**Product:** a foldable mini toy quadcopter with a live camera picture

**Who and why**
- For beginners aged 8 and up who fly indoors and carry the craft in a pocket.
- We sell online. It arrives assembled, and a knock or a flat battery mustn't end in a return.
- Volume: 200,000 a year.

**Size and mass**
- Folded, propellers fitted: within 75 x 55 x 50 mm.
- Open, propellers turning: within a 160 mm circle.
- Ready to fly: 36 g at most.

**Flight**
- Full thrust at least 1.5 times the weight, at 3.7 V.
- Hover for 0.09 h (5.4 minutes) on a charge.
- Live picture on a phone.
- Rooms at 5 to 35 °C.

**Handling**
- Arms stay open in flight and shut in the pocket; 1,000 folds.
- An open arm takes 7 N upward at its rotor, from a finger or a hard landing, without damage.
- A flat battery is swapped in ten seconds, without tools. Children handle the spare.
- Propellers are replaced by hand.
- Motors cut out if a propeller is caught.

**Shipping**
- Survives 1 m drops, folded, in its mailing carton.

**Must work with**
- Our 2.4 GHz handset.
- Our charging lead: one 3.7 V lithium cell, two 1 mm contacts 3 mm apart.

**Standards**
- EN 71-1 and EN 62115.

**Design reasoning**

**What 36 grams asks of four rotors**

At the mass limit the craft weighs 0.036 x 9.81 = 0.353 N, so full thrust must reach 0.53 N, or 0.13 N a rotor. I take 6 x 15 mm coreless brushed motors, 1.8 g each, with 46.4 mm propellers straight on the shaft. At 3.7 V each turns at about 25,700 rpm, takes 0.63 mN m and gives 0.14 N. Peak motor torque is 1.45 mN m, so no gearing is needed.

A 40 mm propeller would make a smaller craft. The motor would speed up to about 31,500 rpm, but thrust would be 0.14 x (31.5/25.7)² x (40/46.4)⁴ = 0.116 N. Four give only 1.3 times the limit weight.

My mass budget is 28 g. Walls thick enough to fill in the mould bring the estimate to about 32 g without a rotor cage, and I size on that. Hover then needs 0.079 N a rotor, or 0.36 mN m and, with the motor's own friction, 0.51 A. Four motors take 4 x 0.51 x 3.7 = 7.5 W, with no credit for switching, and the electronics 1.0 W. A 220 mAh cell holds 0.81 Wh, which is 0.095 h at 8.5 W. A 180 mAh cell would last 0.078 h and miss the target.

**Two arms on one flank**

The hinges on each side are 34 mm apart along the body, while the arms reach 27.8 and 22.2 mm. Folded, they must overlap.

Four upright pivots are the obvious layout. But a front pod folded upright, with its propeller, would reach z = 23.1 mm, and the rear beam has to pass over it. That beam would lie above the 21.2 mm roof, with nothing to carry its pivot.

So only the rear arms turn on upright pivots, 125° forward. The front arms turn over, 180° down and back, about a level axis. Open, they point 32° off the nose; slanting the axis by half of that, 16°, lays them exactly along the flanks. The folded pod hangs upside down, and only its 6.5 mm foot points up. That foot ends at z = 13.0, 0.4 mm under the rear pivot's lower lug. The price is rotors at two heights, the rear ones 8.75 mm up.

Folded, with blades turned lengthwise, the craft measures about 64 x 48 x 42 mm.

**Hinges that hold in flight and give at a knock**

Thrust presses a front arm against its open stop. The 7 N load works about 26.9 mm from the axis: 188 N mm. A lug on the axle meets a quadrant left standing in the upper shell at a mean radius of 3.35 mm, so it carries 56 N. A half cam on the axle's inner end rides on a spring tongue in the belly, which holds the arm at both stops.

Thrust doesn't turn a rear arm, but the rotor's reaction does, with 0.63 N mm. A tongue 10.5 mm long in the arm's top carries a tooth that rises into notches under the upper lug. Bent 0.45 mm, it presses with about 2 N at 4.6 mm from the pivot. With 30° flanks and a friction of 0.3, that takes about 10 N mm to release, some 15 times the reaction.

The 7 N load bends the rear pivot with 7 x 22.2 = 155 N mm. If the 4 mm post took it alone, its root would see 155/6.3 = 25 MPa. In fact the lugs above and below share it.

**A battery that a child can swap**

A loose pouch cell behind a door would save the case's mass, but it puts a soft cell in a child's hand. I enclose the cell in a polypropylene tray with a welded lid. The pack slides 46 mm out of the tail, and its latch is pressed through a 9 x 10 mm window in the belly. Foam in a 1.4 mm gap holds the cell down and yields as it swells.

The plug that suits our charging lead is rated 9 A. Full throttle draws 4 x 0.87 A plus 0.3 A for the electronics, or 3.8 A. With all four rotors blocked it is 8.1 A, within the cell's 11 A burst. The controller reads the motors' current on one shunt and cuts them all if a rotor is blocked. The power switch carries only the electronics, 0.27 A of its 0.3 A. With it off, resistors hold the motor gates low.

**Leads through moving arms**

Each motor has two 0.6 mm leads. In front they run along the centre of the axle, so folding only twists them. Behind, folding winds 8 mm of them round the hub, and a loop in the tail supplies it with 2 mm to spare. Each pair ends in a 2.5 A plug, above the motor's 1.95 A stall current, so an arm goes in complete and nothing is soldered inside the body.

**Heat under the roof**

The 0.8 W Wi-Fi module is bonded to the roof over 0.1 mm aluminium foil, with four gills in each flank beside it. How warm it gets is still to be measured.

**Pieces for 200,000 a year**

At this volume I injection-mould every thermoplastic piece. The shells, cover, arms and switch cap are ABS, which is stiff and springy. The rear detent strains it by 3 x 1.45 x 0.45/(2 x 9.6²) = 1.1%, about half of yield; fatigue and creep are to be tested. Feet, propellers and pack are polypropylene, which bends without cracking. The lens is smoked polycarbonate.

Most walls are 0.75 to 1.1 mm with 0.6 to 1° of draft, and edges where mould halves close on each other lean 3°. The gills need a slide in each flank, and the cover needs slides for its hooks. The rear arm is symmetric, so one mould serves both sides. The front arms need a left and a right.

The propellers come in two hands and two colours, aqua in front and grey behind, which shows the pilot the nose. Their bore is 0.75 mm on a 0.8 mm shaft. A tolerance of ±0.03 mm still leaves 0.02 mm of grip.

**Building it upside down**

The cover, with lens and lamp, snaps on the upper shell, which is then turned over. Foil, Wi-Fi module, camera, switch cap and flight board go in from below, and two screws hold the board. The arms arrive with motors and feet fitted; they drop into place and their plugs are pressed home. The lower shell closes everything with four screws, two of them up the rear pivots. Pack and propellers come last. For service, with the pack out, the same four screws free all the arms.

**Check against the brief**

- Folded size: missed as it stands. With the blades turned lengthwise the craft measures 64 x 48 x 42 mm, but nothing holds them there, and crosswise they reach past 55 mm. A slip-on sleeve must do it; with 0.5 mm of room and 1 mm walls it measures 67 x 51 x 45 mm.
- Open size: met, 145 mm circle against 160 mm (99 mm rotor diagonal plus one propeller).
- Mass: to be tested; estimate 32 g, over my own budget of 28 g. The larger cell that hover needs adds 6 x 30/220 = 0.8 g, and the plastic round it about 0.5 g. That leaves 2.7 g for the rotor cage and its interlock, which is still to be shown.
- Thrust: to be tested; 0.56/0.314 = 1.8 by calculation, and 1.6 at the mass limit. It falls to about 1.5 as the cell runs down.
- Hover: missed with the cage; 0.095 h calculated without it, but at the mass limit the craft takes 7.5 x 36/32 + 1.0 = 9.4 W, and 0.81/9.4 = 0.086 h. The pack and tail must grow to take a 250 mAh cell, for 0.925/9.4 = 0.098 h; whether that covers the cage's drag is to be tested.
- Live picture and handset link: provided; range to be tested.
- Room temperature: to be tested at 35 °C, with the Wi-Fi module running, and at 5 °C for thrust and hover, since a cold cell gives less.
- Arms held open and shut, and 1,000 folds: to be tested, on both the springs and the leads.
- 7 N at a rotor: to be tested on moulded parts, front and rear.
- Knocks in flight: to be tested, head-on above all, since a front arm gives only downward.
- Battery swap: met for tools, since one press and a pull free it; the ten seconds are to be tested. So is the spare in a child's hands: its weld by drops, its protection board by a short circuit.
- Propellers by hand: to be tested for pull-off force. Unmarked, the two hands of one colour would differ only in blade shape, and a buyer could swap them by mistake. So each blade and the shell beside its arm carry matching raised dots, 1.1 mm across: one for clockwise, two for anticlockwise.
- Motor cut-out: provided; to be tested.
- Charging lead: met, 3.7 V cell and 1 mm contacts 3 mm apart.
- Carton drops: to be tested. Folded, the front propellers hang 10 mm below the skids, so a card cradle in the carton, not drawn yet, must hold the craft by its body, clear of the blades.
- EN 71-1 and EN 62115: missed as it stands, and the rest is to be tested. The blades have no guards and their tips reach 62 m/s. I left the blades open for the folded size and the mass; this is the design's main safety risk, and it can't stay. A cage over the rotors must keep fingers and faces off the blades, within the 160 mm circle, and the motors must not run without it. It comes off and must fold up to go in the pocket too, and its drag must be tested against thrust and hover.
- Volume: moulding and bought parts are chosen for 200,000 a year; the number of mould cavities and the supply of 800,000 motors are still to be worked out.

I have yet to draw the cage with its interlock, the larger pack and tail, the sleeve and the carton's cradle in the model that follows. All four hold up its release.

design.py (build123d, millimetres) builds the pieces and their assembly, and ends with product, the parts list, where each made piece names the folder of its shop programs. Its other words: bodies: what moves as one, the first standing still; joins: how the copies of a body hold; joints: a tree, each at 0 in the pose drawn; after: joints that move first; holds_by: the pair that keeps a setting, or hand, or load; lifted: off the floor for this move; stops: copies that meet at the end of a range; followers: pushed along until they touch; cables: drawn only; order: each copy with the way it comes from, and how far; show: about six seconds of the product at work; comes_out: pulls right out; limbs: a latch, tab or flap that bends as part of its piece; yearly: how many are made in a year; spec: the ratings, loads, sizes and flows of such a product; drives: what moves each axis; balances: it walks, flies, swims or balances; tolerances: datums, sizes and fits that matter, by piece. Part 1 of 2:

FILE: design.py
"""Folding pocket quadcopter: x to the nose, y to the left, z up. Paired features are drawn on the left and mirrored."""
from functools import cache
from math import acos, cos, degrees, pi, radians, sin, tan

from build123d import *


# Moulding
WALL, UPPER_WALL, LOWER_WALL = 1.0, 1.05, 1.1
DRAFT, RIB_DRAFT = 1, 0.6
SHUT_OFF = 3  # degrees, on edges along which one mould half closes on the other
INSIDE_R = 0.5  # where two walls meet
PLAY = 0.1  # a side, where mouldings run on each other
SLOT = 0.7  # round a spring tongue
LEAD_IN = 0.3
SNAP_ROOM = 0.15  # behind a barb that has snapped home

# Heights
BELLY_Z, HINGE_Z, NOSE_Z, SEAM_Z, ROOF_Z = 1.3, 6.5, 7.3, 15.2, 21.2
FLOOR_Z, CEILING_Z = BELLY_Z + LOWER_WALL, ROOF_Z - UPPER_WALL
SEAM_X = (1.5, 8.0)  # the seam falls from the rear pivots to the front hinges

# Body
HALF_WIDTH, ROOF_Y, FLANK_Z = 12.5, 8.3, 18.8
NOSE_X, NOSE_CORNER_X, NOSE_SLOPE, NOSE_R = 26.6, 25.3, 60, 4.8
TAIL_X, TAIL_CORNER_X, TAIL_SLOPE = -27.5, -26.7, 58
LEDGE = [(-17, 9), (10.6, 9), (9.2, 10.05), (7, 10.75), (-17, 11.6)]
LEDGE_H, LEDGE_RUN = 1.4, 1.1
BELLY_CHAMFER = 1.2
VENT_X, VENTS, VENT_R = -14.5, [(18.8, 17), (30, 5)], 1.5  # the belly is open under the pack, which runs on its two ledges
GILL_X, GILL_Z, GILL_PITCH, GILLS, GILL = 11.3, 15.4, 2.8, 4, (5.2, 1.6)  # in each flank, beside the Wi-Fi module
SKID, SKID_D = (-22, 7.5), 3.2

# Top cover and nose lens
COVER_T, COVER_Y, COVER_FLAT_Y, COVER_LAND = 1.05, 7.5, 6.1, 0.75
COVER_TAIL_X, FLAP_X = -27.9, -26.7
WAIST = [(-13.9, 8.5), (-9.5, 4.9), (3.4, 4.9), (7, 8.5)]
WAIST_BEVEL = 0.6
VISOR_W, VISOR_Z = 5.3, 7.75
GATE_Y, GATE_W, GATE_ROOM = -5.1, 2.5, 0.55  # the upper shell's gate, and the relief for its vestige behind the cover's tip
LENS_Z, LENS_D, LENS_DOME = 10.5, 3.2, 0.4
FLANGE_D, WINGS, WINGS_UP, FLANGE_T = 4.3, (3.2, 6.4), 0.8, 1.05  # behind the cover
PIPE_D, PIPE_X, LAMP = 3.6, 21.5, (0.8, 2, 1.25)  # light pipe, and the 0805 lamp in its end
HOOKS = [(-19.4, 3.6, 15.2), (20.2, 5.5, 11)]  # x, outer face and catch of each pair
HOOK_W, HOOK_T, BARB, BARB_H = 2.4, (1.1, 1.0), 0.4, 0.8
NOSE_SLOT_W, BED_Z, BED_X, HATCH_X, HATCH_Y = 4.6, 10.1, 21.7, (-10.3, -3.6), 4

# Front hinges: x across the hinge, y along it and outward from the barrel's end
HINGE_X, HINGE_Y, HINGE_SLANT, FRONT_FOLD = 14.4, 18.9, 16, 180
BARREL_R, BARREL_L, KNUCKLE_GAP, HEEL_GAP = 4.3, 3.1, 0.25, 0.4
BASE, BASE_SHIFT, BASE_L = (5.6, 5), 0.5, 6.5
SHOULDER = [(18, 12.2), (25.3, 12.2), (24, 16.4), (18, 16.4)]
SHOULDER_R, SHOULDER_UP, SHOULDER_DOWN = 2, 2.8, 3.5
EAR = [(8.7, 10.9), (12, 10.9), (12, 14.8), (8.7, 13.9)]
EAR_R, EAR_H = 1.2, 1.5
JOURNAL_D, AXLE_D, AXLE_L, CHANNEL_W = 5.5, 4, 12, 1.5
STOP_R, STOP_Y = 3.85, (3.2, 6)
CAM_R, CAM_L, CAM_NOTCH = 3, 3, 0.7
LEAF_X, LEAF_Y, LEAF_T, LEAF_RIDGE_L = (7, 20.3), (4.4, 9.9), 1.35, 1.8  # detent tongue in the belly
LEAF_LIFT, LEAF_PRELOAD = 0.75, 0.4  # it is bent so far by the cam, and at either stop; the axle's play takes 0.2 of each
LEAF_FLANK = 30  # degrees, on the ridge's front: the bending tongue tilts it into the cam, where a steeper one would wedge

# Front arms: x along the arm from the hinge
FRONT_REACH, FRONT_OFFSET, FRONT_W, FRONT_H = 27.8, -0.7, 7.4, 4.2
ELBOW_Y, ELBOW_X, ELBOW_R = 5.0, (6.1, 10.8), 6
GUSSET_X, KNUCKLE_RAMP = 12, (1.7, 1.3)
TIP_L, TIP_W, EDGE_R = 5, 5.8, 0.6
FRONT_CLIPS, REAR_CLIPS = (13, 19), (15.4,)  # ribs that hold the leads

# Rear pivots and arms
PIVOT_X, PIVOT_Y, REAR_ANGLE, REAR_FOLD = -19.6, 17.9, 124, 125.3
REAR_REACH, REAR_W, REAR_H, REAR_EDGE_R = 22.2, 6.8, 3.65, 0.3
LUG_R, LUG_T, NECK_X = 5.9, 1.4, (-24.5, -15.3)
REAR_Z = SEAM_Z + PLAY / 2
LUG_Z = REAR_Z + REAR_H + PLAY
CRESCENT = [(-6.2, 4.1), (-8.1, 0), (-5.1, -5.4)]
DISH_T, CRESCENT_H, GATEWAY_X, GATEWAY_H = 1.8, 2.8, (-3.1, -0.3), 2.2
POST_D, POST_SINK, POST_BLEND, HUB_R, RING_R, RING_BLEND = 4, 0.5, 0.8, 3, 5.2, 2.5
RING_CHANNEL_H, LEAD_Z, LEG_X, LOOP_X, LOOP_R = 1.8, 1.1, 11, -22.2, 2.1
TONGUE_X, TONGUE_W, TONGUE_T, TOOTH_X, TOOTH_H, TOOTH_LAND = (14.2, 3.7), 2.4, 1.45, (3.9, 5.3), 0.55, 0.3  # detent
TOOTH_PRELOAD = 0.15  # the tongue stays bent so far in a notch
TOOTH_FLANK = 30  # degrees: a steeper flank would bend the tongue sideways before it lifts it

# Pods, feet and motors
POD_R, POD_H, CROWN_R, CROWN_H, POD_HOLE_D = 4.9, 11.6, 3.65, 0.4, 3
GROOVE_R, GROOVE_W, CATCH_R, CATCH_Z = 4.1, 3.4, 3.4, 10.8
POD_VENT_R, POD_VENT_ANGLES = (3.2, 3.7), (15, 39)
SEAT_R, AIR_R, AIR_ANGLE, CRUSH_ANGLE, CRUSH_LEAD = 3.17, 3.9, 42, 52, 1.5
MOTOR_D, MOTOR_L, MOTOR_Z, MOTOR_GRIP = 6, 15, 10.3, 0.06  # 0615 coreless motor
SHAFT_D, SHAFT_L, SHAFT_GRIP = 0.8, 5, 0.05
FOOT_H, FOOT_T, FOOT_R, CLAW_R = HINGE_Z, 0.75, 1.8, 3.65
LEAD_D, LEAD_NOTCH = 0.6, (2.6, 2.6)

# Propellers, one size on all four rotors; rows: radius, leading edge, trailing edge, thickness
PROP_HUB_R, PROP_HUB_H, PROP_DOME, PROP_EYE_D, PROP_GAP = 2.3, 4.5, (1.9, 1.1), 0.5, 0.5
PROP_BORE_L = MOTOR_Z + SHAFT_L - POD_H - PROP_GAP
PROP_BORE_BAND = 0.03  # plus or minus: the widest bore still grips the shaft
PITCH, STEEPEST, BLADE_Z, BLADE_LAND = 22, 27, 2.0, 0.45
BLADE = [(0.9, 1.7, 1.7, 1.0), (2.5, 2.15, 2.5, 0.95), (5, 2.65, 3.3, 0.95), (8, 3.05, 4.0, 0.9), (11, 3.4, 4.5, 0.9),
         (14, 3.5, 4.65, 0.9), (16.8, 3.3, 4.45, 0.9), (19.2, 2.8, 3.9, 0.85), (21, 2.15, 3.3, 0.85),
         (22.2, 1.4, 2.6, 0.8), (22.9, 0.6, 1.85, 0.7), (23.2, -0.1, 1.15, 0.55)]
FRONT_PROP_ANGLE, REAR_PROP_ANGLE = 30, 128
DOT_D, DOT_H, DOT_PITCH, BLADE_DOTS_X, FRONT_DOTS = 1.1, 0.3, 1.6, 12, (22.6, 14)  # they tell the two hands apart, on blades and shell

# Screws 1.4 x 4, thread-forming
SCREW_D, SCREW_L, HEAD_D, HEAD_H = 1.4, 4, 2.7, 1.15
PILOT_D, CLEAR_D, BOSS_D, TIP_ROOM = 1.1, 1.6, 3, 0.55
FRONT_SCREW, SPIGOT_L = (22.2, 13.8), 1.5
SCREW_SEATS = [(FRONT_SCREW, HINGE_Z - SPIGOT_L - WALL), ((PIVOT_X, PIVOT_Y), SEAM_Z - POST_SINK - WALL)]

# Battery pack: a tray with its lid welded on
PLATE_X, PLATE_T, PLATE_Y, PLATE_TOP, PLATE_R = -27.9, 1.2, 11.5, SEAM_Z - 2 * PLAY, 0.8
PACK_WALL, PLATE_WALL, PACK_LEAD_IN, PAD_R = 0.75, 0.9, 0.5, 0.8
TRAY_X, TRAY_Y, TRAY_Z, TRAY_TRAVEL = 13.6, 10.1, FLOOR_Z + PLAY, 46
CELL, CELL_X, CELL_STEP = (27, 18, 7), -1.1, (5, 2.5)  # 701825 pouch cell, 27 long over its protection board
CELL_END_ROOM, SWELL, TAPE = 0.5, 1.4, (14, 10, 2)  # foam on the cell, squeezed by 30%, holds it down and lets it swell
CELL_Z, CELL_BACK = TRAY_Z + PACK_WALL, CELL_X - CELL[0] / 2
TRAY_TOP = CELL_Z + CELL[2] + SWELL
LID_X, LID_TOP, TRAY_TAIL_Z = CELL_BACK - CELL_END_ROOM - WALL, TRAY_TOP + PACK_WALL, 7.5
LATCH_X, LATCH_W, LATCH_T, LATCH_SWING = (-24.7, -14.7), 14.5, 0.95, 5
BUTTON_X, BUTTON_W, BUTTON_H, FINGER_WINDOW, LAMP_SLOT = (-22.6, -18.5), 8, 0.7, (9, 10), (12, 4.5)
GUIDE_X, GUIDE_TOP = (-21, -9, 2), 8  # ribs that guide the pack's sides
RAIL_X, RAIL_Y, RAIL_Z, RAIL_RAMP = (-26.4, -17.35), (9, 10.2), LID_TOP + 2 * PLAY, (1.2, 0.7)  # rails that hold it level from the mouth

# Flight board and what it carries
BOARD_X, BOARD_Y, BOARD_T, BOARD_R = (-17.1, 18.5), 9.8, 0.8, 1.5
BOARD_TOP = SEAM_Z + BOARD_T
BOARD_SCREWS = [(-5.2, 7.3), (6.8, -7.3)]
SCREWS = [(x, s * y, z) for (x, y), z in SCREW_SEATS for s in (1, -1)] + [(*at, SEAM_Z) for at in BOARD_SCREWS]
RIB_X, RIB_Y, RIB_W, RIB_SEAT_Y, NOTCH_W = (-11.5, 4), 9.25, 1.2, 8.3, 1.6
# Molex Pico-EZmate 78171 and 78172, 1.2 mm pitch, pressed in from below; places: x, y, the way the leads leave
SOCKETS = {"front left": (12.75, 6.6, 0), "front right": (12.75, -6.6, 0), "rear left": (-11.75, 6.6, 180), "rear right": (-11.75, -6.6, 180), "lamp": (6.2, -0.6, 0)}
WIFI_SOCKET, WIFI_POLES = (0.3, 6.2, 90), 4
SOCKET_X, SOCKET_PITCH, SOCKET_SIDES, SOCKET_H, SOCKET_WALL, PLUG_H, PLUG_LEAD_Z = (-1.98, 2.52), 1.2, 1.8, 1.4, 0.45, 1.55, 0.9
INLET = (17.05, 0, 180)
INLET_X, INLET_W, INLET_H, INLET_DEPTH, INLET_PITCH, INLET_PIN, INLET_DRILL, INLET_OUT = (-2.55, 3.25), 6, 3.6, 3.6, 3, 1, 1.2, 2.05
# C&K PCM12 slide switch
SWITCH_AT, SWITCH, SWITCH_FRONT, SWITCH_PEGS, KNOB, THROW = (-2.8, -7.25), (6.7, 2.6, 1.4), -1.6, (1.5, 0.33, 0.9), (1.3, 1.5, 0.8), 1.5
CAP, CAP_FLANGE, CAP_Y, PRONG_L, OVERRUN = (4, 2), (7.8, 2.7, 1.05), 11.1, 0.8, 0.35
ANTENNA, WIRE_D = (14, 1.45), 0.5
WIFI, WIFI_X, WIFI_MOUTH = (18, 11, 1.8), 6.3, (1.8, 1.3)  # the flat cable's socket: its depth, and how far under the module's back
SPREADER, SPREADER_NOTCH, SPREADER_R = (18.6, 15.6, 0.1), (3.6, 2.3), 0.5
WIFI_Z = CEILING_Z - SPREADER[2]
BARO_X, BARO_FOAM, BARO_SEAT_Z = -13, (4, 7, 3), 19.1  # the foam is squeezed by 30% on the barometer
CAMERA, CAMERA_X, OPTIC_D, OPTIC_L = (3.2, 6, 6), 20.6, 3.6, 2.6
CAMERA_Z, CAMERA_TOP = FLOOR_Z + CAMERA[2] / 2, FLOOR_Z + CAMERA[2] + PLAY
RIBBON, RIBBON_R, RIBBON_KNEE_Z, RIBBON_BROW_X = (6, 0.15), 2.5, 9.5, 18.7

FAR = 80
UP = (Align.CENTER, Align.CENTER, Align.MIN)
DOWN = (Align.CENTER, Align.CENTER, Align.MAX)
HINGE = Location((HINGE_X, HINGE_Y, HINGE_Z), (0, 0, HINGE_SLANT))
BEAM = Rot(0, 0, HINGE_SLANT)  # a half turn lays the front arm along the flank
PIVOT = Pos(PIVOT_X, PIVOT_Y, 0)
REAR_ROOT = Location((PIVOT_X, PIVOT_Y, REAR_Z), (0, 0, REAR_ANGLE))
FRONT_POD, REAR_POD = BEAM * Pos(FRONT_REACH, FRONT_OFFSET, 0), Pos(REAR_REACH, 0, 0)


def slope(angle):
    return tan(radians(angle))


def polar(r, angle):
    return r * cos(radians(angle)), r * sin(radians(angle))


def both(shape):
    return [shape, shape.mirror(Plane.XZ)]


def block(x, y, z):
    """A box between the limits given on each axis."""
    with BuildPart() as box:
        with Locations((min(x), min(y), min(z))):
            Box(abs(x[1] - x[0]), abs(y[1] - y[0]), abs(z[1] - z[0]), align=Align.MIN)
    return box.part


def drafted(plan, root, tip, angle=RIB_DRAFT):
    """A plan extruded from the height of its root to that of its tip, and drafted toward the tip."""
    pull = Plane((0, 0, root), z_dir=(0, 0, tip - root))
    with BuildPart() as part:
        extrude(Pos(0, 0, root) * plan, abs(tip - root), dir=pull.z_dir)
        draft(part.faces().filter_by(lambda f: abs(f.normal_at().Z) < 0.5), pull, angle)
    return part.part


def rib(x, y, root, tip, angle=RIB_DRAFT):
    with BuildSketch() as plan:
        with Locations((min(x), min(y))):
            Rectangle(abs(x[1] - x[0]), abs(y[1] - y[0]), align=Align.MIN)
    return drafted(plan.sketch, root, tip, angle)


def peg(at, d, root, tip, angle=RIB_DRAFT):
    """A round post or core pin that tapers from its root to its tip."""
    with BuildPart() as part:
        with BuildSketch(Plane.XZ):
            Polygon((0, root), (d / 2, root), (d / 2 - abs(tip - root) * slope(angle), tip), (0, tip), align=None)
        revolve(axis=Axis.Z)
    return Pos(*at) * part.part


def hand_dots(count, x, y, root, tip):
    """The mark of a propeller's hand: one dot for clockwise, two for anticlockwise."""
    return [peg((x, y + (k - (count - 1) / 2) * DOT_PITCH), DOT_D, root, tip) for k in range(count)]


def around(centre, size):
    return centre - size / 2, centre + size / 2


def tongue_slot(x, y, z):
    """The U-shaped slot round a spring tongue that runs from its root x[0] to its tip x[1]."""
    beyond = x[1] + (SLOT if x[1] > x[0] else -SLOT)
    return block((x[0], beyond), (y[0] - SLOT, y[1] + SLOT), z) - block(x, y, z)


def sector(r0, r1, a0, a1):
    with BuildSketch() as sketch:
        with BuildLine():
            for r in (r0, r1):
                CenterArc((0, 0), r, a0, a1 - a0)
            for a in (a0, a1):
                Line(polar(r0, a), polar(r1, a))
        make_face()
    return sketch.sketch


# ---------------------------------------------------------------- body

def side_view(y, top, nose, tail, r, inset=0):
    """The body's outline from the side, in the plane at y."""
    brow = nose - (top - NOSE_Z) / slope(NOSE_SLOPE)
    with BuildSketch(Plane.XZ.offset(-y)) as view:
        Polygon((tail, 0), (nose, 0), (nose, NOSE_Z), (brow, top), (tail + (top - SEAM_Z) / slope(TAIL_SLOPE), top), (tail, SEAM_Z), align=None)
        if inset:
            offset(amount=-inset, kind=Kind.INTERSECTION)
        fillet(view.vertices().group_by(Axis.Y)[-1].sort_by(Axis.X)[-1], r - inset)
    return view.sketch


@cache
def below_seam():
    with BuildPart() as below:
        with BuildSketch(Plane.XZ):
            Polygon((-FAR, -FAR), (FAR, -FAR), (FAR, HINGE_Z), (SEAM_X[1], HINGE_Z), (SEAM_X[0], SEAM_Z), (-FAR, SEAM_Z), align=None)
        extrude(amount=FAR, both=True)
    return below.part


@cache
def upper_hull(inset=0):
    """Roof, chamfered flanks, nose and tail, or the room that lies inset inside them."""
    roof = [side_view(s * (ROOF_Y - inset / 4), ROOF_Z, NOSE_X, TAIL_X, NOSE_R, inset) for s in (-1, 1)]
    flanks = [side_view(s * (HALF_WIDTH - inset), FLANK_Z, NOSE_CORNER_X, TAIL_CORNER_X, NOSE_R, inset * 0.7) for s in (-1, 1)]
    with BuildPart() as hull:
        loft([flanks[0], *roof, flanks[1]], ruled=True)
        if not inset:
            for z in (FLANK_Z - PLAY, LUG_Z + LUG_T - LEDGE_H):
                with BuildSketch(Plane.XY.offset(z)):
                    Polygon(*LEDGE, align=None)
                    offset(amount=LEDGE_RUN, kind=Kind.INTERSECTION)
            with BuildSketch(Plane.XY.offset(LUG_Z + LUG_T)):
                Polygon(*LEDGE, align=None)
            add(both(loft(ruled=True, mode=Mode.PRIVATE)))
        add(rib((-FAR, FAR), (inset - HALF_WIDTH, HALF_WIDTH - inset), HINGE_Z - 1, ROOF_Z + 1, DRAFT), mode=Mode.INTERSECT)
    return hull.part


def upper_room():
    """The inside of the upper shell, rounded where the flanks meet roof, nose and tail"""
    with BuildPart() as room:
        add(upper_hull(UPPER_WALL))
        flanks = room.faces().sort_by(Axis.Y)
        fillet([edge for flank in (flanks[0], flanks[-1]) for edge in flank.edges() if edge.center().Z > HINGE_Z - PLAY], INSIDE_R)
    return room.part


@cache
def lower_hull(inset=0):
    """The tub with its chamfered belly, or the room that lies inset inside it."""
    grow = (SEAM_Z - HINGE_Z) * slope(DRAFT)
    left = [(NOSE_X + grow, ROOF_Y), (NOSE_CORNER_X + grow, HALF_WIDTH), (TAIL_CORNER_X, HALF_WIDTH)]
    with BuildPart() as hull:
        with BuildSketch(mode=Mode.PRIVATE) as plan:
            Polygon(*left, *[(x, -y) for x, y in left[::-1]], align=None)
            if inset:
                offset(amount=-inset, kind=Kind.INTERSECTION)
        add(drafted(plan.sketch, SEAM_Z, BELLY_Z + inset, DRAFT))
        chamfer(hull.faces().sort_by(Axis.Z)[0].edges().sort_by(Axis.X)[1:], BELLY_CHAMFER - 0.6 * inset)
    return hull.part


def along_hinge(r, start, end):
    """A cylinder on the hinge's axis, between two depths from the barrel's end."""
    with BuildPart() as part:
        with BuildSketch(Plane.XZ.offset(start)):
            Circle(r)
        extrude(amount=end - start)
    return part.part


def lug_sweep(play=0):
    """The ring through which the front axle's lug turns, with a 45 degree gusset toward the arm"""
    r, (start, end) = JOURNAL_D / 2, STOP_Y
    with BuildPart() as ring:
        with BuildSketch():
            Polygon((0, 2 * play - start), (r, 2 * play - start), (STOP_R + 2 * play, r - STOP_R - start), (STOP_R + 2 * play, -end - 2 * play),
                    (0, -end - 2 * play), align=None)
        revolve(axis=Axis.Y)
    return ring.part


@cache
def hinge_boss(way):
    """Barrel, base, shoulder and ear of the left front hinge, for the shell above (1) or below (-1) the seam."""
    with BuildPart() as barrel:
        with BuildSketch(Plane.XZ):
            with Locations((BASE_SHIFT, 0)):
                Ellipse(*BASE)
        extrude(amount=BARREL_L + BASE_L)
        add(rib((-FAR, FAR), (-FAR, -BARREL_L), 0, way * BASE[0], DRAFT), mode=Mode.INTERSECT)
        add(along_hinge(BARREL_R, 0, BARREL_L + 1) & rib((-FAR, FAR), (-FAR, 0), 0, way * BASE[0], DRAFT))
    with BuildPart() as boss:
        for outline, r, h, corner in ((SHOULDER, SHOULDER_R, SHOULDER_UP if way > 0 else SHOULDER_DOWN, 2), (EAR, EAR_R, EAR_H, 3)):
            with BuildSketch(mode=Mode.PRIVATE) as plan:
                Polygon(*outline, align=None)
                fillet(plan.vertices().sort_by_distance((*outline[corner], 0))[0], r)
            flange = drafted(plan.sketch, HINGE_Z, HINGE_Z + way * h, DRAFT).solid()
            add(flange.fillet(EDGE_R, flange.faces().sort_by(Axis.Z)[-1 if way > 0 else 0].edges().sort_by(Axis.Y)[1:]))
        add(HINGE * barrel.part)
    return boss.part


@cache
def hinge_seat(way):
    """Bearings of the left front axle and the room for its lug; in the upper shell a quadrant stays, as both stops"""
    with BuildPart() as seat:
        add(lug_sweep(PLAY))
        if way > 0:
            add(block((-FAR, 0), (-FAR, 0), (-FAR, FAR)), mode=Mode.SUBTRACT)
        add(along_hinge(JOURNAL_D / 2 + PLAY, -1, STOP_Y[1] + 2 * PLAY))
        add(along_hinge(AXLE_D / 2 + PLAY, 0, AXLE_L - CAM_L))
        add(rib((-FAR, FAR), (-FAR, WALL / 2), -way * BARREL_R, way * BARREL_R, SHUT_OFF), mode=Mode.INTERSECT)
    return HINGE * seat.part


def lug_outline(r, neck_y):
    with BuildSketch() as plan:
        with Locations((PIVOT_X, PIVOT_Y)):
            Circle(r)
        with Locations((NECK_X[0], neck_y)):
            Rectangle(NECK_X[1] - NECK_X[0], PIVOT_Y - neck_y, align=Align.MIN)
    return plan.sketch


def under_neck():
    """The step in the parting under the left lug's neck"""
    return rib(NECK_X, (HALF_WIDTH - 2 * WALL, PIVOT_Y), LUG_Z, SEAM_Z - 1, -SHUT_OFF)


def lug_wall():
    """The wall that carries the left lug, blended into it; its ends lean with the parting"""
    inner, foot = HALF_WIDTH - WALL, HALF_WIDTH - (LUG_Z - SEAM_Z) * slope(RIB_DRAFT)
    with BuildPart() as wall:
        with BuildSketch(Plane.YZ) as section:
            Polygon((inner, SEAM_Z), (foot, SEAM_Z), (HALF_WIDTH, LUG_Z), (HALF_WIDTH + WALL, LUG_Z), (HALF_WIDTH + WALL, LUG_Z + WALL),
                    (inner, LUG_Z + WALL), align=None)
            fillet(section.vertices().sort_by_distance((HALF_WIDTH, LUG_Z, 0))[0], INSIDE_R)
        extrude(amount=FAR, both=True)
        add(under_neck(), mode=Mode.INTERSECT)
    return wall.part


def hook_well(x, y, z):
    """The opening through the roof or the nose for a pair of the cover's hooks"""
    return rib(around(x, HOOK_W + 6 * PLAY), around(0, 2 * (y + PLAY)), z, ROOF_Z + 1)


@cache
def upper_openings():
    """What the core opens in the upper shell: the camera's pocket, and under the cover the ways for hooks, light pipe and flat cable"""
    with BuildPart() as openings:
        add(rib((BED_X - 1, NOSE_X + 1), around(0, NOSE_SLOT_W + 0.2), HINGE_Z - 1, ROOF_Z))
        add(block((CAMERA_X, CAMERA_X + CAMERA[0] + PLAY), around(0, CAMERA[1] + 3 * PLAY), (HINGE_Z - 1, CAMERA_TOP)))
        add([hook_well(*hook) for hook in HOOKS])
        add(rib(HATCH_X, (-HATCH_Y, HATCH_Y), CEILING_Z - 1, ROOF_Z + 1))
        add(block(around(SWITCH_AT[0], CAP[0] + THROW + 2 * OVERRUN), (-HALF_WIDTH - 1, WALL - CAP_Y), (SEAM_Z - 1, SEAM_Z + CAP[1] + 2 * PLAY)))  # for the switch cap
    return openings.part


def lens_bed():
    """The recess in the nose in which the lens's wings lie, shut in by the cover"""
    with BuildPart() as bed:
        add(LENS * NOSE_PLANE.location * block((-FAR, FAR), (-FAR, FAR), (-FLANGE_T - SNAP_ROOM, FAR)))
        add(rib((BED_X - 0.5, NOSE_X + 2), around(0, WINGS[1] + 3 * PLAY), BED_Z, ROOF_Z, -SHUT_OFF), mode=Mode.INTERSECT)
    return bed.part


def gills():
    """The vents in the left flank"""
    with BuildPart() as slots:
        with BuildSketch(Plane.XZ.offset(-HALF_WIDTH)):
            with Locations((GILL_X, GILL_Z)), GridLocations(GILL_PITCH, 0, GILLS, 1):
                SlotOverall(*GILL, rotation=90)
        extrude(amount=UPPER_WALL + 3 * PLAY)
    return slots.part


def tail_fittings():
    """The left rail for the pack, with its ramp at the mouth, and the slit rib that grips the rear motor's leads beyond their slack"""
    (start, end), (run, rise), socket_y = RAIL_X, RAIL_RAMP, SOCKETS["rear left"][1]
    with BuildPart() as fittings:
        add(rib(RAIL_X, RAIL_Y, CEILING_Z, RAIL_Z))
        with BuildSketch(Plane.XZ):
            Polygon((start, RAIL_Z), (start + run, RAIL_Z), (start, RAIL_Z + rise), align=None)
        extrude(amount=FAR, both=True, mode=Mode.SUBTRACT)
        add(rib((end - RIB_W, end), (socket_y - LEAD_D - RIB_W, sum(RAIL_Y) / 2), CEILING_Z + PLAY, RAIL_Z + PACK_LEAD_IN))
        add(block((end - 2 * WALL, end), around(socket_y, 2 * LEAD_D - PLAY), (RAIL_Z, SEAM_Z - PLUG_LEAD_Z + LEAD_D)), mode=Mode.SUBTRACT)
        add(upper_hull(WALL / 2) + below_seam(), mode=Mode.INTERSECT)
    return fittings.part


def pivot_post():
    """The rear arm's bearing, blended into the lug, with a lead-in at its tip"""
    tip_z = SEAM_Z - POST_SINK
    r, tip_r = POST_D / 2, POST_D / 2 - (LUG_Z - tip_z) * slope(RIB_DRAFT)
    with BuildPart() as post:
        with BuildSketch(Plane.XZ) as half:
            Polygon((0, tip_z), (tip_r, tip_z), (r, LUG_Z), (HUB_R, LUG_Z), (HUB_R, LUG_Z + PLAY), (0, LUG_Z + PLAY), align=None)
            fillet(half.vertices().sort_by_distance((r, LUG_Z, 0))[0], POST_BLEND)
            chamfer(half.vertices().sort_by_distance((tip_r, tip_z, 0))[0], 2 * PLAY)
        revolve(axis=Axis.Z)
    return PIVOT * post.part


@cache
def make_upper_shell():
    inner_y = HALF_WIDTH - LOWER_WALL - PLAY
    with BuildPart() as fittings:
        for x in RIB_X:  # they seat the board, hold the pack down and back the lower shell's flanks
            add(both(rib(around(x, RIB_W), (RIB_Y, HALF_WIDTH), ROOF_Z, RAIL_Z)))
        for x in (*RIB_X, GILL_X):
            add(both(rib(around(x, RIB_W), (RIB_SEAT_Y, HALF_WIDTH), ROOF_Z, BOARD_TOP)))
        for at in BOARD_SCREWS:
            add(peg(at, BOSS_D + 0.2, ROOF_Z, BOARD_TOP, DRAFT))
        add(rib(around(BARO_X, BARO_FOAM[0] - 1), around(0, BARO_FOAM[1] - 2), ROOF_Z, BARO_SEAT_Z))
        for x, y, z in HOOKS:  # coamings for the cover's hooks
            add(both(rib((x - HOOK_W / 2 - 2 * PLAY, x + HOOK_W / 2 + 2 * PLAY if x < 0 else NOSE_X), (y, y + PLAY + RIB_W), ROOF_Z, z + SNAP_ROOM)))
        add(rib((BED_X, NOSE_X), around(0, CAMERA[1] + 2 * WALL + 0.6), FLANK_Z, HINGE_Z))  # it backs the lens and locates the camera
    with BuildPart() as shell:
        add(upper_hull())
        add(both(hinge_boss(1)))
        extrude(both(Pos(0, 0, LUG_Z) * lug_outline(LUG_R, LEDGE[0][1]).face()), LUG_T, dir=(0, 0, 1))
        add(both(lug_wall()))
        add(upper_room() - fittings.part, mode=Mode.SUBTRACT)
        add(below_seam() - (fittings.part & block((RIB_X[0] - 1, RIB_X[1] + 1), (-inner_y, inner_y), (RAIL_Z, ROOF_Z))), mode=Mode.SUBTRACT)
        add(both(tail_fittings()))
        add(both(hinge_seat(1)), mode=Mode.SUBTRACT)
        add([upper_openings(), lens_bed()], mode=Mode.SUBTRACT)
        add(both(gills()), mode=Mode.SUBTRACT)
        flap_top = FLAP_X + (ROOF_Z - SEAM_Z) / slope(TAIL_SLOPE)  # the cover's flap lies in the tail
        add(block((-FAR, flap_top + PLAY), around(0, 2 * (COVER_Y + PLAY)), (0, FAR)), mode=Mode.SUBTRACT)
        # The gateway for the rear motor's leads, through wall and rail
        add(both(PIVOT * rib(GATEWAY_X, (RAIL_Y[0] - PIVOT_Y - PLAY, -HUB_R), RAIL_Z - PLAY, SEAM_Z + GATEWAY_H)), mode=Mode.SUBTRACT)
        # A notch at each end of the rear fold; the tooth's flanks press on its edges
        notch_w = TOOTH_LAND + 2 * (TOOTH_H - PLAY - TOOTH_PRELOAD) / slope(TOOTH_FLANK)
        notch = block((TOOTH_X[0] - 3 * PLAY, TOOTH_X[1] + 2 * PLAY), around(0, notch_w), (REAR_H, REAR_H + TOOTH_H))
        for angle in (0, -REAR_FOLD):
            add(both(REAR_ROOT * Rot(0, 0, angle) * notch), mode=Mode.SUBTRACT)
        # Pivot posts, spigots and pilot holes
        spigot = peg(FRONT_SCREW, BOSS_D, HINGE_Z, HINGE_Z - SPIGOT_L)
        add(both(pivot_post()) + both(spigot.solid().chamfer(LEAD_IN, None, spigot.edges().sort_by(Axis.Z)[:1])))
        add([peg((x, y), PILOT_D + 0.05, z, z + SCREW_L + TIP_ROOM) for x, y, z in SCREWS], mode=Mode.SUBTRACT)
        # Beside each arm, as many dots as its propeller has on a blade
        shoulder_z, lug_z = HINGE_Z + SHOULDER_UP, LUG_Z + LUG_T
        for side, front, rear in ((1, 1, 2), (-1, 2, 1)):
            add(hand_dots(front, FRONT_DOTS[0], side * FRONT_DOTS[1], shoulder_z - DOT_H, shoulder_z + DOT_H))
            add(hand_dots(rear, PIVOT_X, side * PIVOT_Y, lug_z - DOT_H, lug_z + DOT_H))
    return shell.part


def crescent(sink=0):
    """The open stop behind the left pivot, about the pivot."""
    x, y = CRESCENT[2]
    with BuildSketch() as plan:
        with BuildLine():
            ThreePointArc(*CRESCENT)
            step = [(x + sink, y - sink)] if sink else []
            Polyline((x, y), *step, (0, y - sink), (0, 0), CRESCENT[0])
        make_face()
        with Locations(Rot(0, 0, REAR_ANGLE)):
            Rectangle(FAR, REAR_W, align=(Align.MIN, Align.CENTER), mode=Mode.SUBTRACT)
    return plan.sketch


@cache
def open_stop():
    """The crescent as it stands on the dish: it stops the left rear arm and shields its leads."""
    with BuildSketch() as plan:
        add(crescent())
        with Locations((GATEWAY_X[0] - 6 * PLAY, HALF_WIDTH - PIVOT_Y + PLAY)):
            Rectangle(FAR, FAR, align=(Align.MAX, Align.MIN), mode=Mode.INTERSECT)
        Circle(RING_R + 2 * PLAY, mode=Mode.SUBTRACT)
        add(sector(HUB_R, LUG_R + PLAY, REAR_ANGLE, 220), mode=Mode.SUBTRACT)
    return PIVOT * drafted(plan.face(), SEAM_Z, SEAM_Z + CRESCENT_H)


@cache
def lower_openings():
    """What the core opens in the lower shell: the camera's seat, the bay's mouth, bearings and spigot holes"""
    with BuildPart() as openings:
        with BuildSketch(Plane.YZ.offset(CAMERA_X + CAMERA[0])):
            with Locations((0, CAMERA_Z + 1)):
                SlotCenterToCenter(2, OPTIC_D + 2 * PLAY, rotation=90)
        extrude(amount=OPTIC_L + 2)
        add(rib((0, NOSE_X + PLAY), (-FAR, FAR), BELLY_Z, SEAM_Z, -SHUT_OFF), mode=Mode.INTERSECT)
        add(rib((TAIL_CORNER_X, TAIL_CORNER_X + 2), around(0, 2 * TRAY_Y + 4 * PLAY), FLOOR_Z, SEAM_Z, -SHUT_OFF))
        add(both(hinge_seat(-1)))
        for (at, seat_z), d in zip(SCREW_SEATS, (BOSS_D, POST_D)):
            add(both(peg(at, d + PLAY, seat_z + WALL, seat_z + WALL + SPIGOT_L, 0)))
            add(both(peg(at, CLEAR_D, seat_z, seat_z + WALL, 0)))
    return openings.part


@cache
def make_lower_shell():
    with BuildPart() as fittings:
        for x in GUIDE_X:
            add(both(rib(around(x, RIB_W), (TRAY_Y + PLAY, HALF_WIDTH), BELLY_Z, GUIDE_TOP)))
        back = block((CAMERA_X - PLAY - LOWER_WALL, CAMERA_X - PLAY), around(0, CAMERA[1]), (BELLY_Z, CAMERA_Z))  # behind the camera
        add(back.solid().chamfer(2 * LEAD_IN, None, back.edges().group_by(Axis.Z)[-1].sort_by(Axis.X)[-1:]))
    with BuildPart() as leaf_ridge:  # a flank presses on the cam's edge at each end of the fold
        top, foot = LEAF_LIFT - CAM_R, FLOOR_Z - HINGE_Z
        drop = LEAF_LIFT - PLAY - LEAF_PRELOAD
        back_edge, front_edge = drop - CHANNEL_W / 2, CHANNEL_W / 2 - drop / slope(LEAF_FLANK)
        base = top - foot - back_edge
        with BuildSketch(Plane.XZ.offset(AXLE_L - LEAF_RIDGE_L)):
            Polygon((-base, foot), (base, foot), (base, top - (base - front_edge) * slope(LEAF_FLANK)), (front_edge, top), (back_edge, top), align=None)
        extrude(amount=LEAF_RIDGE_L)
    with BuildPart() as shell:
        add(lower_hull())
        add(both(hinge_boss(-1)))
        with BuildSketch(Plane.XY.offset(SEAM_Z - DISH_T)) as dish:
            add(lug_outline(RING_R, HALF_WIDTH - WALL / 2))
            add(PIVOT * crescent(WALL / 2))
        add(both(extrude(amount=DISH_T, mode=Mode.PRIVATE)))
        add(lower_hull(LOWER_WALL) - fittings.part, mode=Mode.SUBTRACT)
        add(below_seam(), mode=Mode.INTERSECT)
        add(both(open_stop()))
        add(lower_openings(), mode=Mode.SUBTRACT)
        add(both(block((LEAF_X[0] - 1.5, LEAF_X[1]), LEAF_Y, (FLOOR_Z - LEAF_T, FLOOR_Z))))  # the detent's tongues
        add(both(tongue_slot(LEAF_X, LEAF_Y, (0, FLOOR_Z + 1))), mode=Mode.SUBTRACT)
        add(both(HINGE * leaf_ridge.part))
        # The latch's window, wide enough for a fingertip; the vent, skids and counterbores
        with BuildSketch(Plane.XY.offset(BELLY_Z)):
            with Locations((LATCH_X[0] - 2 * SNAP_ROOM, 0)):
                RectangleRounded(*FINGER_WINDOW, EDGE_R, align=(Align.MIN, Align.CENTER))
            with Locations((VENT_X, 0)):
                for size in VENTS:
                    RectangleRounded(*size, VENT_R, align=(Align.MIN, Align.CENTER))
        extrude(amount=LOWER_WALL, mode=Mode.SUBTRACT)
        skid = peg(SKID, SKID_D, BELLY_Z, 0, 10)
        add(both(skid.solid().fillet(EDGE_R, skid.edges().sort_by(Axis.Z)[:1])))
        add(both(peg(SKID, SKID_D - 2 * WALL, FLOOR_Z, WALL, 5)), mode=Mode.SUBTRACT)
        for at, seat_z in SCREW_SEATS:
            add(both(peg(at, HEAD_D + 3 * PLAY, seat_z - 2, seat_z, 0)), mode=Mode.SUBTRACT)
    return shell.part


LENS = Pos(NOSE_X - (LENS_Z - NOSE_Z) / slope(NOSE_SLOPE), 0, LENS_Z)
NOSE_PLANE = Plane.XY.rotated((0, NOSE_SLOPE, 0))
ACROSS_NOSE = 1 / sin(radians(NOSE_SLOPE))  # a thickness on the nose, measured along x
LENS_UP = COVER_T / slope(NOSE_SLOPE)  # up the slope, to the level axis of the lens
LAMP_Z = LENS_Z + COVER_T * cos(radians(NOSE_SLOPE))


def under_cover():
    """What lies under the cover, at any width."""
    with BuildPart() as under:
        extrude(side_view(0, ROOF_Z, NOSE_X, FLAP_X, NOSE_R), FAR, both=True)
        add(Pos(0, 0, PLAY) * below_seam())
        add(block((NOSE_X - 1, FAR), around(0, VISOR_W), (0, VISOR_Z)))
        add(block((NOSE_X - 1, NOSE_X + GATE_ROOM), around(GATE_Y, GATE_W + 2 * LEAD_IN), (0, NOSE_Z)))
    return under.part


def lens_plug(d, reach=0):
    """A level plug through the cover, round on the nose's slope."""
    with BuildPart() as plug:
        with BuildSketch(Plane(NOSE_PLANE.z_dir * COVER_T + (reach, 0, 0), NOSE_PLANE.x_dir, NOSE_PLANE.z_dir)):
            Circle(d / 2)
        extrude(amount=reach + COVER_T * ACROSS_NOSE, dir=(-1, 0, 0))
    return plug.part


def lens_hole(reach=1):
    return LENS * lens_plug(LENS_D + 2 * PLAY, reach)


@cache
def make_top_cover():
    def outline(y, t, tail):
        return side_view(y, ROOF_Z + t, NOSE_X + t * ACROSS_NOSE, tail, NOSE_R + t)

    edges = [outline(s * COVER_Y, COVER_LAND, COVER_TAIL_X + 0.15) for s in (-1, 1)]
    flats = [outline(s * COVER_FLAT_Y, COVER_T, COVER_TAIL_X) for s in (-1, 1)]
    with BuildPart() as waist:
        for z, grow in ((ROOF_Z - 1, 0), (ROOF_Z + COVER_LAND - 0.05, 0), (ROOF_Z + COVER_T + 0.05, WAIST_BEVEL)):
            with BuildSketch(Plane.XY.offset(z)):
                Polygon(*WAIST, align=None)
                if grow:
                    offset(amount=grow, kind=Kind.INTERSECTION)
        loft(ruled=True)
    with BuildPart() as cover:
        loft([edges[0], *flats, edges[1]], ruled=True)
        add(under_cover(), mode=Mode.SUBTRACT)
        add(both(waist.part), mode=Mode.SUBTRACT)
        add(lens_hole(), mode=Mode.SUBTRACT)
        for x, y, z in HOOKS:  # long, tapered hooks, bent 0.35 on their way in
            with BuildSketch(Plane.YZ.offset(x)):
                Polygon((y - HOOK_T[0], ROOF_Z + PLAY), (y - HOOK_T[1], z - BARB_H), (y - 0.1, z - BARB_H),
                        (y + BARB, z - 0.1), (y + BARB, z), (y, z), (y, ROOF_Z + PLAY), align=None)
            hook = extrude(amount=HOOK_W, both=True, mode=Mode.PRIVATE) & rib(around(x, HOOK_W), (0, COVER_Y), ROOF_Z, z - BARB_H)
            add(both(hook & under_cover()))
    return cover.part


@cache
def make_nose_lens():
    r = LENS_D / 2
    with BuildPart() as lens:
        with BuildSketch(Plane.XZ.rotated((0, NOSE_SLOPE, 0))):
            with BuildLine():
                Polyline((0, COVER_T + LENS_DOME), (0, COVER_T), (r, COVER_T))
                TangentArc((0, COVER_T + LENS_DOME), (r, COVER_T), tangent=(1, 0))
            make_face()
        revolve(axis=Axis((0, 0, 0), NOSE_PLANE.z_dir))
        add(lens_plug(LENS_D))
        with BuildSketch(NOSE_PLANE):  # flange and wings
            with Locations((-LENS_UP, 0)):
                Circle(FLANGE_D / 2)
            with Locations((-LENS_UP - WINGS_UP, 0)):
                RectangleRounded(*WINGS, EDGE_R)
        extrude(amount=FLANGE_T * ACROSS_NOSE, dir=(-1, 0, 0))
        # A straight light pipe, with the lamp in its end
        end, level = PIPE_X - LENS.position.X, LAMP_Z - LENS_Z
        pipe = Pos(0, 0, level) * Rot(0, 90, 0) * peg((0, 0), PIPE_D, 1, end, DRAFT)
        add(pipe & NOSE_PLANE * block((-FAR, FAR), (-FAR, FAR), (-FAR, -FLANGE_T / 2)))
        add(block((end, end + LAMP[0]), around(0, LAMP[1] + PLAY), around(level, LAMP[2] + PLAY)), mode=Mode.SUBTRACT)
    return lens.part


# ---------------------------------------------------------------- arms

@cache
def pod_body():
    with BuildPart() as pod:
        add(peg((0, 0), 2 * POD_R, 0, POD_H - CROWN_H))
        fillet(pod.edges().sort_by(Axis.Z)[-1], 0.3)
        add(peg((0, 0), 2 * CROWN_R, POD_H - CROWN_H, POD_H, 5))
    return pod.part


@cache
def pod_grooves():
    """The two grooves for the foot's claws, each with its catch at the top."""
    with BuildPart() as grooves:
        add(rib(around(0, GROOVE_W + 2 * POD_H * slope(RIB_DRAFT)), (-2 * POD_R, 2 * POD_R), POD_H, 0))
        add(peg((0, 0), 2 * GROOVE_R, 0, CATCH_Z), mode=Mode.SUBTRACT)
        add(peg((0, 0), 2 * CATCH_R, CATCH_Z, POD_H, 0), mode=Mode.SUBTRACT)
    return grooves.part


@cache
def pod_bore(vented):
    """The motor's seat on four pointed crush ribs, with air between them and a notch for the leads."""
    a0, a1 = POD_VENT_ANGLES
    r = (MOTOR_D - MOTOR_GRIP) / 2
    with BuildPart() as crush_rib:  # it grips the 6 mm can where the wall is thickest, and leads it in
        with BuildSketch():
            Polygon((r, 0), (r + LEAD_IN, -LEAD_IN), (r + LEAD_IN, LEAD_IN), align=None)
        extrude(amount=MOTOR_Z)
        with BuildSketch(Plane.XZ):
            Polygon((r, 0), (r + LEAD_IN, 0), (r, CRUSH_LEAD), align=None)
        extrude(amount=1, both=True, mode=Mode.SUBTRACT)
    with BuildPart() as bore:
        add([drafted(sector(r - 0.5, AIR_R, a - AIR_ANGLE, a + AIR_ANGLE), 0, MOTOR_Z) for a in (0, 180)])
        if vented:
            add([drafted(sector(*POD_VENT_R, a + lo, a + hi), MOTOR_Z, POD_H) for a in (0, 180) for lo, hi in ((a0, a1), (-a1, -a0))])
        add(peg((0, 0), 2 * SEAT_R, 0, MOTOR_Z))
        add(peg((0, 0), POD_HOLE_D, MOTOR_Z, POD_H, 0))
        add([Rot(0, 0, a + s * CRUSH_ANGLE) * crush_rib.part for a in (0, 180) for s in (1, -1)], mode=Mode.SUBTRACT)
        add(block((-POD_R - 0.5, 0), around(0, LEAD_NOTCH[0]), (0, LEAD_NOTCH[1])))
    return bore.part


def front_plan(inset=0):
    """The front arm from above, in the hinge's frame."""
    outer, tip = FRONT_OFFSET + FRONT_W / 2, FRONT_REACH + TIP_L
    heel_x, neck = BARREL_R + HEEL_GAP, FRONT_REACH - 3
    with BuildSketch() as beam:
        Polygon((-10, -ELBOW_Y), (tip, FRONT_OFFSET - TIP_W / 2 + 0.3), (tip, FRONT_OFFSET + TIP_W / 2), (neck, outer),
                (ELBOW_X[1], outer), (ELBOW_X[0], ELBOW_Y), (-10, ELBOW_Y), align=None)
        fillet(beam.vertices().filter_by_position(Axis.X, 0, FRONT_REACH), ELBOW_R)
        fillet(beam.vertices().group_by(Axis.X)[-1], 1.5)
    with BuildSketch() as plan:
        add(BEAM * beam.sketch)
        with Locations((heel_x, KNUCKLE_GAP)):
            Rectangle(FAR, FAR, align=Align.MAX, mode=Mode.SUBTRACT)
        with Locations((0, KNUCKLE_GAP - BARREL_L)):
            Rectangle(FAR, FAR, align=(Align.CENTER, Align.MAX), mode=Mode.SUBTRACT)
        fillet(plan.vertices().sort_by_distance((heel_x, KNUCKLE_GAP, 0))[0], INSIDE_R)  # the heel's root
        if inset:
            offset(amount=-inset, kind=Kind.INTERSECTION)
    return plan.sketch


@cache
def front_hollows():
    """All that is cored from below in the left front arm"""
    top, back, corner_r = FRONT_H - WALL, -BARREL_R + 1.6, INSIDE_R + 2 * PLAY
    run, fall = KNUCKLE_RAMP
    with BuildPart() as channel:  # for the leads, along the axle
        add(rib(around(0, CHANNEL_W + 0.08), (-AXLE_L - PLAY, 2), -BARREL_R, CHANNEL_W / 2))
        fillet(channel.faces().sort_by(Axis.Z)[-1].edges().filter_by(Axis.Y), INSIDE_R)
    with BuildSketch() as plan:
        add(front_plan(WALL - 0.05))
        with Locations((back - PLAY, 0)):
            Rectangle(FRONT_REACH - 2 - back, FAR, align=(Align.MIN, Align.CENTER), mode=Mode.INTERSECT)
        offset(amount=-corner_r, kind=Kind.INTERSECTION)
        offset(amount=corner_r)
    with BuildPart() as roof:  # it falls under the round of the knuckle
        with BuildSketch(Plane.XZ) as profile:
            Polygon((back - run, -FAR), (FAR, -FAR), (FAR, top), (back + run, top), (back - run, top - 2 * fall), align=None)
            fillet(profile.vertices().sort_by_distance((back + run, top, 0))[0], BARREL_R - WALL)
        extrude(amount=FAR, both=True)
    with BuildPart() as room:
        add(drafted(plan.sketch, -BARREL_R, FRONT_H))
        add(roof.part, mode=Mode.INTERSECT)
        walls = room.faces().filter_by(lambda f: abs(f.normal_at().Z) < 0.1)
        fillet(walls.edges().filter_by(lambda e: e.bounding_box().min.Z > 0), INSIDE_R)
        add(FRONT_POD * peg((0, 0), 2 * POD_R - 0.1, -BARREL_R, FRONT_H, -RIB_DRAFT), mode=Mode.SUBTRACT)
        add([BEAM * r for x in FRONT_CLIPS for r in lead_clip(x, FRONT_OFFSET, top)], mode=Mode.SUBTRACT)
        add(channel.part)
        add(FRONT_POD * pod_bore(False))
    return room.part


def lead_clip(x, y, top):
    """A slit rib that pinches the two leads in a beam"""
    return [rib(around(x, WALL + 0.2), (y + s * (LEAD_D - 0.05), y + s * FRONT_W), top + 0.1, 0.6) for s in (1, -1)]


@cache
def make_front_arm_left():
    gusset = polar(BARREL_R, -degrees(acos(BARREL_R / GUSSET_X)))
    with BuildPart() as arm:
        add(drafted(front_plan(), 0, FRONT_H, DRAFT))
        fillet(arm.faces().sort_by(Axis.Z)[-1].edges().filter_by(lambda e: e.center().X > BARREL_R + 1 or e.center().Y > 1.5), EDGE_R)
        add(drafted(front_plan(), 0, -BARREL_R - 1, DRAFT))
        with BuildSketch(Plane.XZ):  # the round of the knuckle and the gusset under it
            with BuildLine():
                Polyline(gusset, (GUSSET_X, 0), (FAR, 0), (FAR, BARREL_R), (0, BARREL_R))
                ThreePointArc((0, BARREL_R), (-BARREL_R, 0), gusset)
            make_face()
        extrude(amount=FAR, both=True, mode=Mode.INTERSECT)
        add(FRONT_POD * pod_body())
        add(FRONT_POD * pod_grooves(), mode=Mode.SUBTRACT)
        # Axle with its journal, the lug that stops it and keeps it in, and a half cam that the detent turns against either stop
        add(along_hinge(JOURNAL_D / 2, -1, STOP_Y[1]))
        add(along_hinge(AXLE_D / 2, 0, AXLE_L))
        add(lug_sweep() & block((0, FAR), (-FAR, 0), (0, FAR)))
        add(along_hinge(CAM_R, AXLE_L - CAM_L, AXLE_L) & block((0, FAR), (-FAR, 0), (-FAR, FAR)))
        add(block(around(0, CHANNEL_W + 0.05), (-FAR, CAM_L - AXLE_L), (CAM_R - CAM_NOTCH, FAR)), mode=Mode.SUBTRACT)
        add(front_hollows(), mode=Mode.SUBTRACT)
    return arm.part


@cache
def make_front_arm_right():
    with BuildPart() as arm:
        add(mirror(make_front_arm_left(), Plane.XZ, mode=Mode.PRIVATE))
    return arm.part


def rear_plan():
    """The rear arm from above: x from the pivot to the pod."""
    neck, tip = REAR_REACH - 3, REAR_REACH + TIP_L
    with BuildSketch() as plan:
        Polygon((0, -REAR_W / 2), (neck, -REAR_W / 2), (tip, -TIP_W / 2), (tip, TIP_W / 2), (neck, REAR_W / 2), (0, REAR_W / 2), align=None)
        fillet(plan.vertices().group_by(Axis.X)[-1], 1.5)
        Circle(RING_R)
        fillet(plan.vertices().filter_by_position(Axis.X, HUB_R, RING_R).filter_by(lambda v: abs(v.Y) > 1), RING_BLEND)
    return plan.sketch


def rear_root_gap():
    """Under the back half of the root the leads wind on the hub, open toward the body"""
    return rib((-FAR, 0), (-FAR, FAR), 0, RING_CHANNEL_H, 3)

@cache
def rear_hollows():
    """All that is cored from below in the rear arm; a slot in its top frees the detent tongue"""
    top, slot_y = REAR_H - WALL, TONGUE_W / 2 + SLOT
    with BuildPart() as room:
        add(rib((LEG_X, REAR_REACH - 2), around(0, REAR_W - 2 * WALL), 0, top))
        add(rib((0, LEG_X + 1), around(0, 2 * slot_y + PLAY), 0, top))  # the legs beside the slot are thicker
        add(peg((0, 0), 2 * (RING_R - WALL), 0, RING_CHANNEL_H))  # a channel round the hub, which pinches the two leads
        add(rear_root_gap())
        add(peg((0, 0), 2 * HUB_R + PLAY, REAR_H, 0, DRAFT), mode=Mode.SUBTRACT)
        add(REAR_POD * peg((0, 0), 2 * POD_R - 0.05, 0, REAR_H, -RIB_DRAFT), mode=Mode.SUBTRACT)
        add([r for x in REAR_CLIPS for r in lead_clip(x, 0, top)], mode=Mode.SUBTRACT)
        add(block((TONGUE_X[1], REAR_CLIPS[0]), around(0, TONGUE_W), (REAR_H - TONGUE_T, REAR_H)), mode=Mode.SUBTRACT)
        add(tongue_slot(TONGUE_X, around(0, TONGUE_W), (top, REAR_H)))
        add(both(peg((TONGUE_X[0], (TONGUE_W + SLOT) / 2), SLOT, top, REAR_H, 0)))  # the slot ends round at the tongue's root
        add(REAR_POD * pod_bore(True))
    return room.part


@cache
def make_rear_arm():
    """Symmetric, so that one piece serves both sides."""
    with BuildPart() as arm:
        add(drafted(rear_plan(), 0, REAR_H))
        fillet(arm.faces().sort_by(Axis.Z)[-1].edges(), REAR_EDGE_R)
        add(REAR_POD * pod_body())
        add(REAR_POD * pod_grooves(), mode=Mode.SUBTRACT)
        add(rear_hollows(), mode=Mode.SUBTRACT)
        with BuildSketch(Plane.YZ.offset(TOOTH_X[0])), Locations((0, REAR_H)):  # the detent's tooth
            Trapezoid(TOOTH_LAND + 2 * TOOTH_H / slope(TOOTH_FLANK), TOOTH_H, TOOTH_FLANK, align=(Align.CENTER, Align.MIN))
        extrude(amount=TOOTH_X[1] - TOOTH_X[0])
        with BuildSketch(Plane.XZ):  # bearing on the post, with a lead-in that clears the post's blend
            r, lead = POST_D / 2 + PLAY, POST_BLEND - 3 * PLAY
            Polygon((0, 0), (r - 0.04, 0), (r, REAR_H - lead), (r + lead, REAR_H), (0, REAR_H), align=None)
        revolve(axis=Axis.Z, mode=Mode.SUBTRACT)
    return arm.part


CLAW_W, CLAW_Z, CLAW_IN = GROOVE_W - 2 * PLAY, CATCH_Z + SNAP_ROOM, POD_R - FOOT_T


def barb_taper():
    """The sides of the barbs, and of the steel under them"""
    return rib(around(0, CLAW_W - PLAY + 2 * FOOT_H * slope(SHUT_OFF)), (-FAR, FAR), -FOOT_H, POD_H, SHUT_OFF)


@cache
def claw_windows():
    """The way of the steel that forms the undersides of the barbs"""
    with BuildPart() as windows:
        add(peg((0, 0), 2 * (CLAW_IN + FOOT_H * slope(RIB_DRAFT)), -FOOT_H, CLAW_Z))
        add(barb_taper(), mode=Mode.INTERSECT)
        add(rib((-FAR, FAR), around(0, 2 * (CLAW_R - FOOT_T)), CLAW_Z, -FOOT_H, SHUT_OFF), mode=Mode.SUBTRACT)
    return windows.part


@cache
def make_foot():
    lean = slope(RIB_DRAFT)
    with BuildPart() as claws:
        with BuildSketch(Plane.XZ):
            Polygon((CLAW_R, 0), (POD_R, 0), (POD_R - POD_H * lean, POD_H), (CLAW_IN, POD_H), (CLAW_R, CLAW_Z + 0.2), align=None)
        revolve(axis=Axis.Z)
        add(rib(around(0, CLAW_W), (-FAR, FAR), 0, POD_H), mode=Mode.INTERSECT)
        add(peg((0, 0), 2 * (CLAW_IN - 0.05), 0, POD_H, -RIB_DRAFT) - barb_taper(), mode=Mode.SUBTRACT)  # drafted beside the barbs
    with BuildPart() as foot:
        with BuildSketch(Plane.XZ) as cup:
            Polygon((0, -FOOT_H), (POD_R - FOOT_H * lean, -FOOT_H), (POD_R, 0), (CLAW_IN - 0.05, 0),
                    (CLAW_IN - 0.05 - FOOT_H * lean, FOOT_T - FOOT_H), (0, FOOT_T - FOOT_H), align=None)
            corners = cup.vertices().filter_by(lambda v: v.X > 1 and v.Y < -1).sort_by(Axis.Y)
            fillet(corners[0], FOOT_R)
            fillet(cup.vertices().sort_by_distance(corners[1])[0], FOOT_R - FOOT_T)
        revolve(axis=Axis.Z)
        add(peg((0, 0), 1.6, FOOT_T - FOOT_H, MOTOR_Z - MOTOR_L - PLAY, 3))  # backs the motor while the propeller is pressed on
        add(claws.part)
        add(claw_windows(), mode=Mode.SUBTRACT)
    return foot.part


# ---------------------------------------------------------------- propellers

def blade_slope(r):
    return min(PITCH / (2 * pi * r), slope(STEEPEST))


def blade_section(r, lead, trail, t):
    """A flat-bottomed aerofoil across the blade, its leading edge high."""
    def point(y, up):
        return y, BLADE_Z - y * blade_slope(r) + up

    low, high = -BLADE_LAND / 2, BLADE_LAND / 2
    with BuildSketch(Plane.YZ.offset(r)) as section:
        with BuildLine():
            Polyline(point(-lead, high), point(-lead, low), point(trail, low), point(trail, high))
            Spline(point(trail, high), point(0.4 * trail - 0.6 * lead, low + t), point(-lead, high))
        make_face()
    return section.sketch


@cache
def make_propeller_cw(count=1):
    """With so many dots on each blade."""
    with BuildPart() as propeller:
        with BuildSketch(Plane.XZ):
            shoulder = PROP_HUB_H - PROP_DOME[1]
            with BuildLine():
                Polyline((0, PROP_HUB_H), (0, 0), (PROP_HUB_R, 0), (PROP_HUB_R, shoulder), (PROP_DOME[0], shoulder))
                EllipticalCenterArc((0, shoulder), *PROP_DOME, start_angle=0, arc_size=90)
            make_face()
        revolve(axis=Axis.Z)
        blade = loft([blade_section(*row) for row in BLADE], mode=Mode.PRIVATE)
        marks = [dot & Pos(0, 0, DOT_H) * blade for dot in hand_dots(count, BLADE_DOTS_X, 0, 0, PROP_HUB_H)]  # they follow the blade's top
        with PolarLocations(0, 2):
            add(blade)
            add(marks)
        with BuildSketch(Plane.XZ):  # press fit on the 0.8 mm shaft, with a lead-in; its step keeps the hub off the pod, and the shaft's end shows in the eye
            r = (SHAFT_D - SHAFT_GRIP) / 2
            Polygon((0, 0), (r + LEAD_IN, 0), (r, LEAD_IN), (r, PROP_BORE_L), (PROP_EYE_D / 2, PROP_BORE_L),
                    (PROP_EYE_D / 2, PROP_HUB_H), (0, PROP_HUB_H), align=None)
        revolve(axis=Axis.Z, mode=Mode.SUBTRACT)
    return propeller.part


@cache
def make_propeller_ccw():
    with BuildPart() as propeller:
        add(mirror(make_propeller_cw(2), Plane.XZ, mode=Mode.PRIVATE))
    return propeller.part


# ---------------------------------------------------------------- pack, board and small pieces

PLUG_RIM = (1, INLET_W - 0.1, INLET_H - 0.6)
PLUG_BACK, PLUG_Z = INLET[0] - INLET_X[1] - INLET_OUT, TRAY_TOP - PLUG_RIM[2] / 2
INLET_LIFT = SEAM_Z - PLUG_Z - INLET_H / 2
PLATE_BACK, BAY_X, BAY_Y = PLATE_X + PLATE_T, TRAY_X - PACK_WALL, TRAY_Y - PACK_WALL


def pack_plan(back):
    with BuildSketch() as plan:
        with Locations((TRAY_X, 0)):
            Rectangle(TRAY_X - back, 2 * TRAY_Y, align=(Align.MAX, Align.CENTER))
        chamfer(plan.vertices().group_by(Axis.X)[-1], PACK_LEAD_IN)
    return plan.sketch


def over_tray():
    """What lies above the tray's rim: behind the lid the walls dip, and rise again to brace the end plate, whose ramp passes under the tail"""
    brace_x = PLATE_BACK + (PLATE_TOP - LID_TOP) * slope(RIB_DRAFT)
    with BuildPart() as over:
        with BuildSketch(Plane.XZ):
            Polygon((FAR, TRAY_TOP), (LID_X - WALL, TRAY_TOP), (LID_X - 3 * WALL, TRAY_TAIL_Z), (brace_x + 3 * WALL, TRAY_TAIL_Z), (brace_x, LID_TOP),
                    (PLATE_BACK, PLATE_TOP - PACK_LEAD_IN), (PLATE_BACK - PACK_LEAD_IN, PLATE_TOP), (-FAR, PLATE_TOP), (-FAR, FAR), (FAR, FAR), align=None)
        extrude(amount=FAR, both=True)
    return over.part
